We need a removable round centre plate for the rotating table of our polarizing microscope. It closes the middle of the table and carries the slide over the light while the user turns the table. Geologists and fibre labs will use it, and they take it out often to clean it or reach the condenser. It should come out by hand, without tools, at under 5 N even when oily, and weigh under 50 g. We'll need about 1,500 a year. It's a mid-priced part: it should look and feel precise, but we can't spend freely on it.

The table is aluminium and already fixed. Its recess is 70 H7, 3.00 mm deep, with a 0.5 mm chamfer at the mouth. The ledge at the bottom surrounds an opening of about 67 mm that isn't held to size. There's 3 mm free below the ledge. The condenser's nose is 18 mm across at its flat top, which rises to 0.5 mm below the table's surface. From there its flank falls away at 15 degrees from horizontal out to 50 mm diameter, then goes straight down. Stay 0.5 mm clear of it.

Slides are 76 x 26 mm to ISO 8037-1 (some measure only 25 wide) and 46 x 27 mm. People push them up to 12 mm each way, and they mustn't catch or drop out of focus at the joint, so keep any step there within 0.05 mm. The plate mustn't shift more than 0.1 mm in the recess. A fingertip or the slide clips can press with 10 N anywhere on top, and it shouldn't sag more than 0.02 mm. Nothing may disturb the polarized light or throw glare into it. It works indoors at 5 to 40 °C, and gets immersion oil, water and ethanol on it.

---

**1. What decides the shape**

The plate has three neighbours: recess, condenser and slide. The recess sets the outside. The condenser wants almost all the metal gone near the axis, while the slide and a 10 N fingertip want metal there.

A 76 mm slide is longer than the 70 mm recess. If the plate sits low, the slide bridges it from table to table, then drops when it is pushed. The plate must therefore be flush or slightly proud, never sunk.

**2. An open hole, between nose and slide**

A glass window would keep spills off the condenser, but any strain in it shows between the polarizers. I leave the hole open.

A straight hole through a 3 mm disc fails. At that depth the nose is 18 + 2 × 2.5/tan 15° = 36.7 mm across, and the end of a 46 mm slide pushed 12 mm would drop into a hole that wide. The underside has to open out below a thin lip.

The aperture is 21.5 mm. A 25 mm slide, centred, bears on 1.65 mm a side, after the 0.1 mm edge break. On the same underside slope, a 20 mm aperture would leave a lip of only 0.18 mm. A larger one would narrow the slide's support along its long sides.

**3. A cone underneath, not a flat pocket**

A flat-bottomed pocket is the obvious way to make room. With this aperture and 0.5 mm of clearance, its floor could be 0.45 mm thick, and in a plate 5 mm thick it must reach 51 mm diameter. Treat it as a clamped disc without a hole, with 10 N at 10.75 mm radius: its bending stiffness is 69,000 × 0.45³/(12 × 0.89) = 589 N mm, and the sag is 10 × (25.5² − 10.75²)²/(16π × 589 × 25.5²) = 0.15 mm. The hole makes it worse, and the limit is 0.02 mm.

A cone at 15° follows the nose's flank and thickens the wall all the way out. Its mouth is 56 mm in a plate 5 mm thick, so it is 17.25 × tan 15° = 4.62 mm deep and leaves a 0.38 mm lip, with 0.28 mm of straight edge after its break. The gap to the nose's flank is 0.57 mm, measured square to it.

**4. Centring on the recess, resting on the ledge**

The 67 mm opening isn't held to size, so it can't centre anything. The 70 H7 wall does that, with a band of 69.95 mm on the plate. At ±0.01 on the band, the play is 0.04 to 0.09 mm on the diameter.

The band is 3 mm high from working face to shoulder. The shoulder on the ledge is the only stop. I hold the finished height to 3.00 to 3.02 mm, so in a 3.00 mm recess the slide lies on the plate.

A short fit can jam when it tilts. With a full 3 mm of straight wall, the band would measure √(69.95² + 3²) = 70.01 mm across its corners, more than the smallest recess. A 0.5 mm bevel above and a 0.5 mm lead-in below leave 2 mm of straight wall. That gives 69.98 mm, or 69.99 at the largest band, and the plate tilts free.

The lead-in lies at 30° to the axis and is 0.29 mm wide. With the recess's own chamfer it catches a plate about 0.8 mm off centre. The bevel lets a slide ride up from the table without catching.

**5. A spigot below the shoulder**

A plain 3 mm disc would also fit the recess. But the lathe would then have to hold it by the thin lip or by the band, which is the surface to be finished. A 65 mm spigot, 2 mm high, gives the chuck a hold and makes the rim 5 mm thick.

It also finds the recess first, with 2.5 mm of room a side. The band is centred just as the spigot reaches the ledge's opening, which it enters with 1 mm a side. The 0.4 mm radius in the shoulder's corner ends at 65.8 mm diameter, so it clears openings down to about 65.9 mm. A smaller one could touch it and lift the plate. Nobody holds that opening to size, and with a 66 mm spigot the radius would end at 66.8 mm, where an opening just 0.1 mm under 67 mm could already touch it.

**6. Getting it out**

A finger notch in the rim would catch slides. With the condenser lowered, the aperture admits a fingertip, and the plate can also be pushed up from below. Its weight holds it down, so it needs no latch and fits at any angle.

**7. Material and finish**

- Acetal grows about 87 millionths per °C more than the aluminium table: 87e-6 × 70 × 20 = 0.12 mm from 20 to 40 °C. Room for that would exceed the permitted 0.1 mm of shift.
- Brass would weigh about 32.9 × 8.5/2.7 = 104 g.
- Aluminium 6061-T6 expands with the table, weighs 32.9 g and anodises well.

The plate is anodised black against glare. The band alone is bare, because it is turned to size after coating.

**8. Making 1,500 a year**

A casting or forging would need tooling, and nearly every face would still need turning. Die-casting alloys also anodise badly. I turn the plate from bar:

- First side: face, drill, and turn the spigot, shoulder, cone and aperture in one chucking, so they run true to each other.
- Part off slowly at the end, onto a padded tray, because the underside is already finished.
- Second side: hold the spigot in soft jaws, with the shoulder against their face. Face to 2.98 to 3.00 mm, leaving room for the 0.02 mm that the coat adds, and cut the bevel. Light cuts keep the lip from dishing.
- Cut the lead-in and the bevel deep enough that 0.5 mm of each is left once the band is skimmed.
- Break the edges on the lathe: 0.15 mm on the spigot, 0.1 mm at the lip. Tumbling would bruise the lip.
- Anodise, dye black and seal, racked on the band while it is 0.2 mm over size.
- Hold the spigot in a step collet and skim the band to 69.95 mm. This removes the film and the rack marks.
- Measure height from the shoulder, and try each plate in a master recess.

There are no bought parts.

**9. Fitting it to the microscope**

- Wash the plate; nothing is joined to it.
- Lower the condenser and wipe the ledge.
- Lower the plate by its band, cone down. Let go once the lead-in is in the recess; 2.5 mm of drop remains.
- Press it home with a finger, then fit the slide clips.

**10. Check against the brief**

- Mass under 50 g: met, 32.9 g.
- Removal by hand under 5 N: to be tested. The weight is 0.32 N, and I estimate 0.9 N more for an oil film.
- Shift within 0.1 mm: met, 0.09 mm at the loosest fit.
- Step within 0.05 mm, no drop: to be tested on the tables. The plate stands 0 to 0.02 mm proud in a 3.00 mm recess with an opening of at least 65.9 mm. A smaller opening can lift it, and any error in the recess's depth adds directly. Only recesses 2.97 to 3.00 mm deep keep the plate unsunk and the step within 0.05 mm, so I need the depth's limits from you before release; if they lie outside that range but span at most 0.03 mm, the plate's height must change; if they span more, one height at this tolerance can't suit every table, and plates must be made in several heights and matched to the recesses.
- 0.5 mm clear of the condenser: met on nominal sizes, 0.57 mm. Coat, play and sag leave about 0.54 mm, so the cone must be turned true to within 0.04 mm.
- 3 mm of room below the ledge: met, 2 mm used.
- Slides: met; both sizes bridge the aperture, including those 25 mm wide. Pushed 12 mm lengthwise, a 46 mm slide ends 23 − 12 = 11 mm from the axis, still beyond the hole's 10.85 mm with its edge break. Pushed sideways, a slide rests on the plate at both ends.
- Sag under 0.02 mm at 10 N: to be tested; I estimate 0.007 mm at the lip.
- Polarized light: met; the plate puts no glass in the path. Glare from the black coat is to be tested.
- 5 to 40 °C: met; plate and table expand alike.
- Oil, water and ethanol: suitable for a sealed coat, to be tested. Bleach and alkali would attack it.
- Cost: not costed.

The weak spots I accept:

- The thin lip bruises if the plate is dropped.
- Spills can run through the hole onto the condenser.
- The bevel and the recess's chamfer form a groove about 1 mm wide that collects oil.
- The bare band can mark.
- Only friction turns the plate with the table, so the clips must hold the slide's angle.
- The spigot offers the collet just 1.45 mm of straight wall.

design.py (build123d, millimetres) builds the pieces and their assembly, and ends with product, the parts list, where each made piece names the folder of its shop programs. Its other words: bodies: what moves as one, the first standing still; order: each copy with the way it comes from, and how far; part_of: the larger machine; carries: the load of its use; yearly: how many are made in a year; spec: the ratings, loads, sizes and flows of such a product.

FILE: design.py
"""Centre plate for the rotating table of a polarizing microscope, lying on its working face (z = 0)."""

import math

from build123d import *


MATERIAL = "aluminium 6061-T6"

# Rim: the band centres in the table's recess, and the shoulder rests on its ledge
RECESS_D = 70  # H7, with its mouth chamfered 0.5; the maker's own size and no standard
RECESS_H = 3  # from the table's top to its ledge
PLAY = 0.05  # on the diameter: enough for the band to tilt out without wedging
FLUSH_TOL = 0.02  # the coated face may stand so far over the table and never under it, so the plate carries the slide
BAND_D = RECESS_D - PLAY
BAND_H = RECESS_H  # working face to shoulder: the face is flush with the table
THICKNESS = 5
SPIGOT_D = 65  # with its root radius it clears a ledge opening down to about 65.9, as nobody holds the 67 to size
SPIGOT_H = THICKNESS - BAND_H

# Middle: the cone clears the condenser, and an ISO 8037-1 slide, 76 x 26, bridges the aperture
APERTURE_D = 21.5
CONE_D = 56
CONE_ANGLE = 15  # from the face
CONE_DEPTH = (CONE_D - APERTURE_D) / 2 * math.tan(math.radians(CONE_ANGLE))

# Edges
ROOT_R = 0.4  # between spigot and shoulder
RIM_BREAK = 0.15  # on the spigot
LEAD_IN = 0.5  # along the band, at the edge that enters the recess
LEAD_IN_ANGLE = 30  # from the axis
LEAD_IN_W = LEAD_IN * math.tan(math.radians(LEAD_IN_ANGLE))
BEVEL = 0.5  # round the working face, so that a slide rides up from the table
LIP_BREAK = 0.1  # where the aperture meets the working face


def rim(part, d, z):
    """The round edge of that diameter at that height."""
    return part.edges().filter_by(GeomType.CIRCLE).filter_by(lambda e: math.dist((2 * e.radius, e.arc_center.Z), (d, z)) < 0.01)


def make_stage_plate():
    with BuildPart() as plate:
        with BuildSketch():
            Circle(BAND_D / 2)
        extrude(amount=BAND_H)
        with BuildSketch(Plane.XY.offset(BAND_H)):
            Circle(SPIGOT_D / 2)
        extrude(amount=SPIGOT_H)
        with Locations((0, 0, THICKNESS)):
            CounterSinkHole(APERTURE_D / 2, CONE_D / 2, counter_sink_angle=180 - 2 * CONE_ANGLE)
        fillet(rim(plate, SPIGOT_D, BAND_H), ROOT_R)
        chamfer(rim(plate, SPIGOT_D, THICKNESS), RIM_BREAK)
        shoulder = plate.faces().filter_by(Plane.XY).sort_by(Axis.Z)[1]
        chamfer(rim(plate, BAND_D, BAND_H), LEAD_IN_W, LEAD_IN, reference=shoulder)
        chamfer(rim(plate, BAND_D, 0), BEVEL)
        chamfer(rim(plate, APERTURE_D, 0), LIP_BREAK)
    return plate.part


if __name__ == "__main__":
    assembly = Compound(children=[
        Location((0, 0, 0)) * make_stage_plate(),  # Stage plate-1
    ])

PLATE = "Stage plate-1"
GRAMS = 32.9
WEIGHT = round(GRAMS * 9.81 / 1000, 2)  # N, as are the next
SLIDE_WEIGHT, SLIDE_DRAG = 0.05, 0.02  # a 5 g slide without clips
OIL_FILM = 0.9  # pull of immersion oil between shoulder and ledge
SEATING_PUSH, FINGER = 2, 10  # set by the hand, estimates
LET_GO = SPIGOT_H + LEAD_IN  # travel at which the lead-in is in the recess, and the whole band still above the table
ON_BAND = [BAND_D / 2, 0, BAND_H / 2]
ON_LIP = [APERTURE_D / 2, 0, THICKNESS - CONE_DEPTH]
ON_FACE = [CONE_D / 2, 0, 0]

product = {
    "name": "Centre plate for a rotating polarizing microscope stage",
    "yearly": 1500,
    "part_of": "polarizing microscope",
    "pieces": {"Stage plate": {"folder": "stage_plate", "material": MATERIAL, "finish": "black anodised"}},
    "bodies": {"plate": [PLATE]},
    "order": [{"put": [PLATE]}],
    "carries": [{"on": [PLATE], "newtons": FINGER}],
    "spec": {
        "size": [BAND_D, BAND_D, THICKNESS],
        "grams": GRAMS,
        # On the working face at the lip, against the table's ledge under the shoulder: 6 MPa, and the lip sags 0.007
        "loads": [{"on": PLATE, "newtons": FINGER, "way": [0, 0, 1], "at": [APERTURE_D / 2 + LIP_BREAK, 0, 0]}],
        "mates": [],  # the recess follows no standard, and the slide lies free
        "wetted": [PLATE],  # by spills and wiping; the sample stays on its slide
        "meets": ["water", "ethanol"],
        "range_c": [5, 40],
        # After the lift the plate is turned over, and the table holds it and turns it by friction. Table and slide are
        # not drawn; in the slide's acts the hand grips the slide, and "at" is where that lies on the plate
        "acts": [
            {"act": "lift", "mate": "bench", "from": 0, "to": 30, "grip": PLATE, "at": ON_BAND, "by": ["weight"],
             "curve": [[0, 0], [0.5, WEIGHT], [30, WEIGHT]], "source": "worked"},
            {"act": "lower into the recess's mouth, cone down, and let go", "mate": "rotating table", "from": 0, "to": LET_GO, "grip": PLATE, "at": ON_BAND,
             "by": ["weight"], "curve": [[0, -WEIGHT], [LET_GO, -WEIGHT]], "source": "worked"},
            {"act": "follow its drop with a finger on the face, and press it home", "mate": "rotating table", "from": LET_GO, "to": THICKNESS, "grip": PLATE, "at": ON_FACE,
             "by": ["the oil film", "the table's ledge"], "curve": [[LET_GO, 0], [THICKNESS - 0.1, 0], [THICKNESS, SEATING_PUSH]], "source": "worked"},
            {"act": "lay a slide over the aperture", "mate": "slide", "from": 0, "to": 20, "hold": PLATE, "at": ON_FACE,
             "by": ["the slide's weight"], "curve": [[0, -SLIDE_WEIGHT], [19.9, -SLIDE_WEIGHT], [20, 0]], "source": "worked"},
            {"act": "push the slide across the face", "mate": "slide", "from": 0, "to": 12, "hold": PLATE, "at": ON_FACE,
             "by": ["friction of glass on the coat"], "curve": [[0, 0], [0.1, SLIDE_DRAG], [12, SLIDE_DRAG]], "source": "worked"},
            {"act": "take the slide off", "mate": "slide", "from": 0, "to": 20, "hold": PLATE, "at": ON_FACE,
             "by": ["the slide's weight"], "curve": [[0, 0], [0.1, SLIDE_WEIGHT], [20, SLIDE_WEIGHT]], "source": "worked"},
            {"act": "push out of the recess from below", "mate": "rotating table", "from": 0, "to": THICKNESS + 1, "grip": PLATE, "at": ON_LIP,
             "by": ["weight", "suction of the oil film"], "curve": [[0, 0], [0.1, WEIGHT + OIL_FILM], [0.5, WEIGHT], [THICKNESS + 1, WEIGHT]], "source": "worked"},
        ],
    },
}
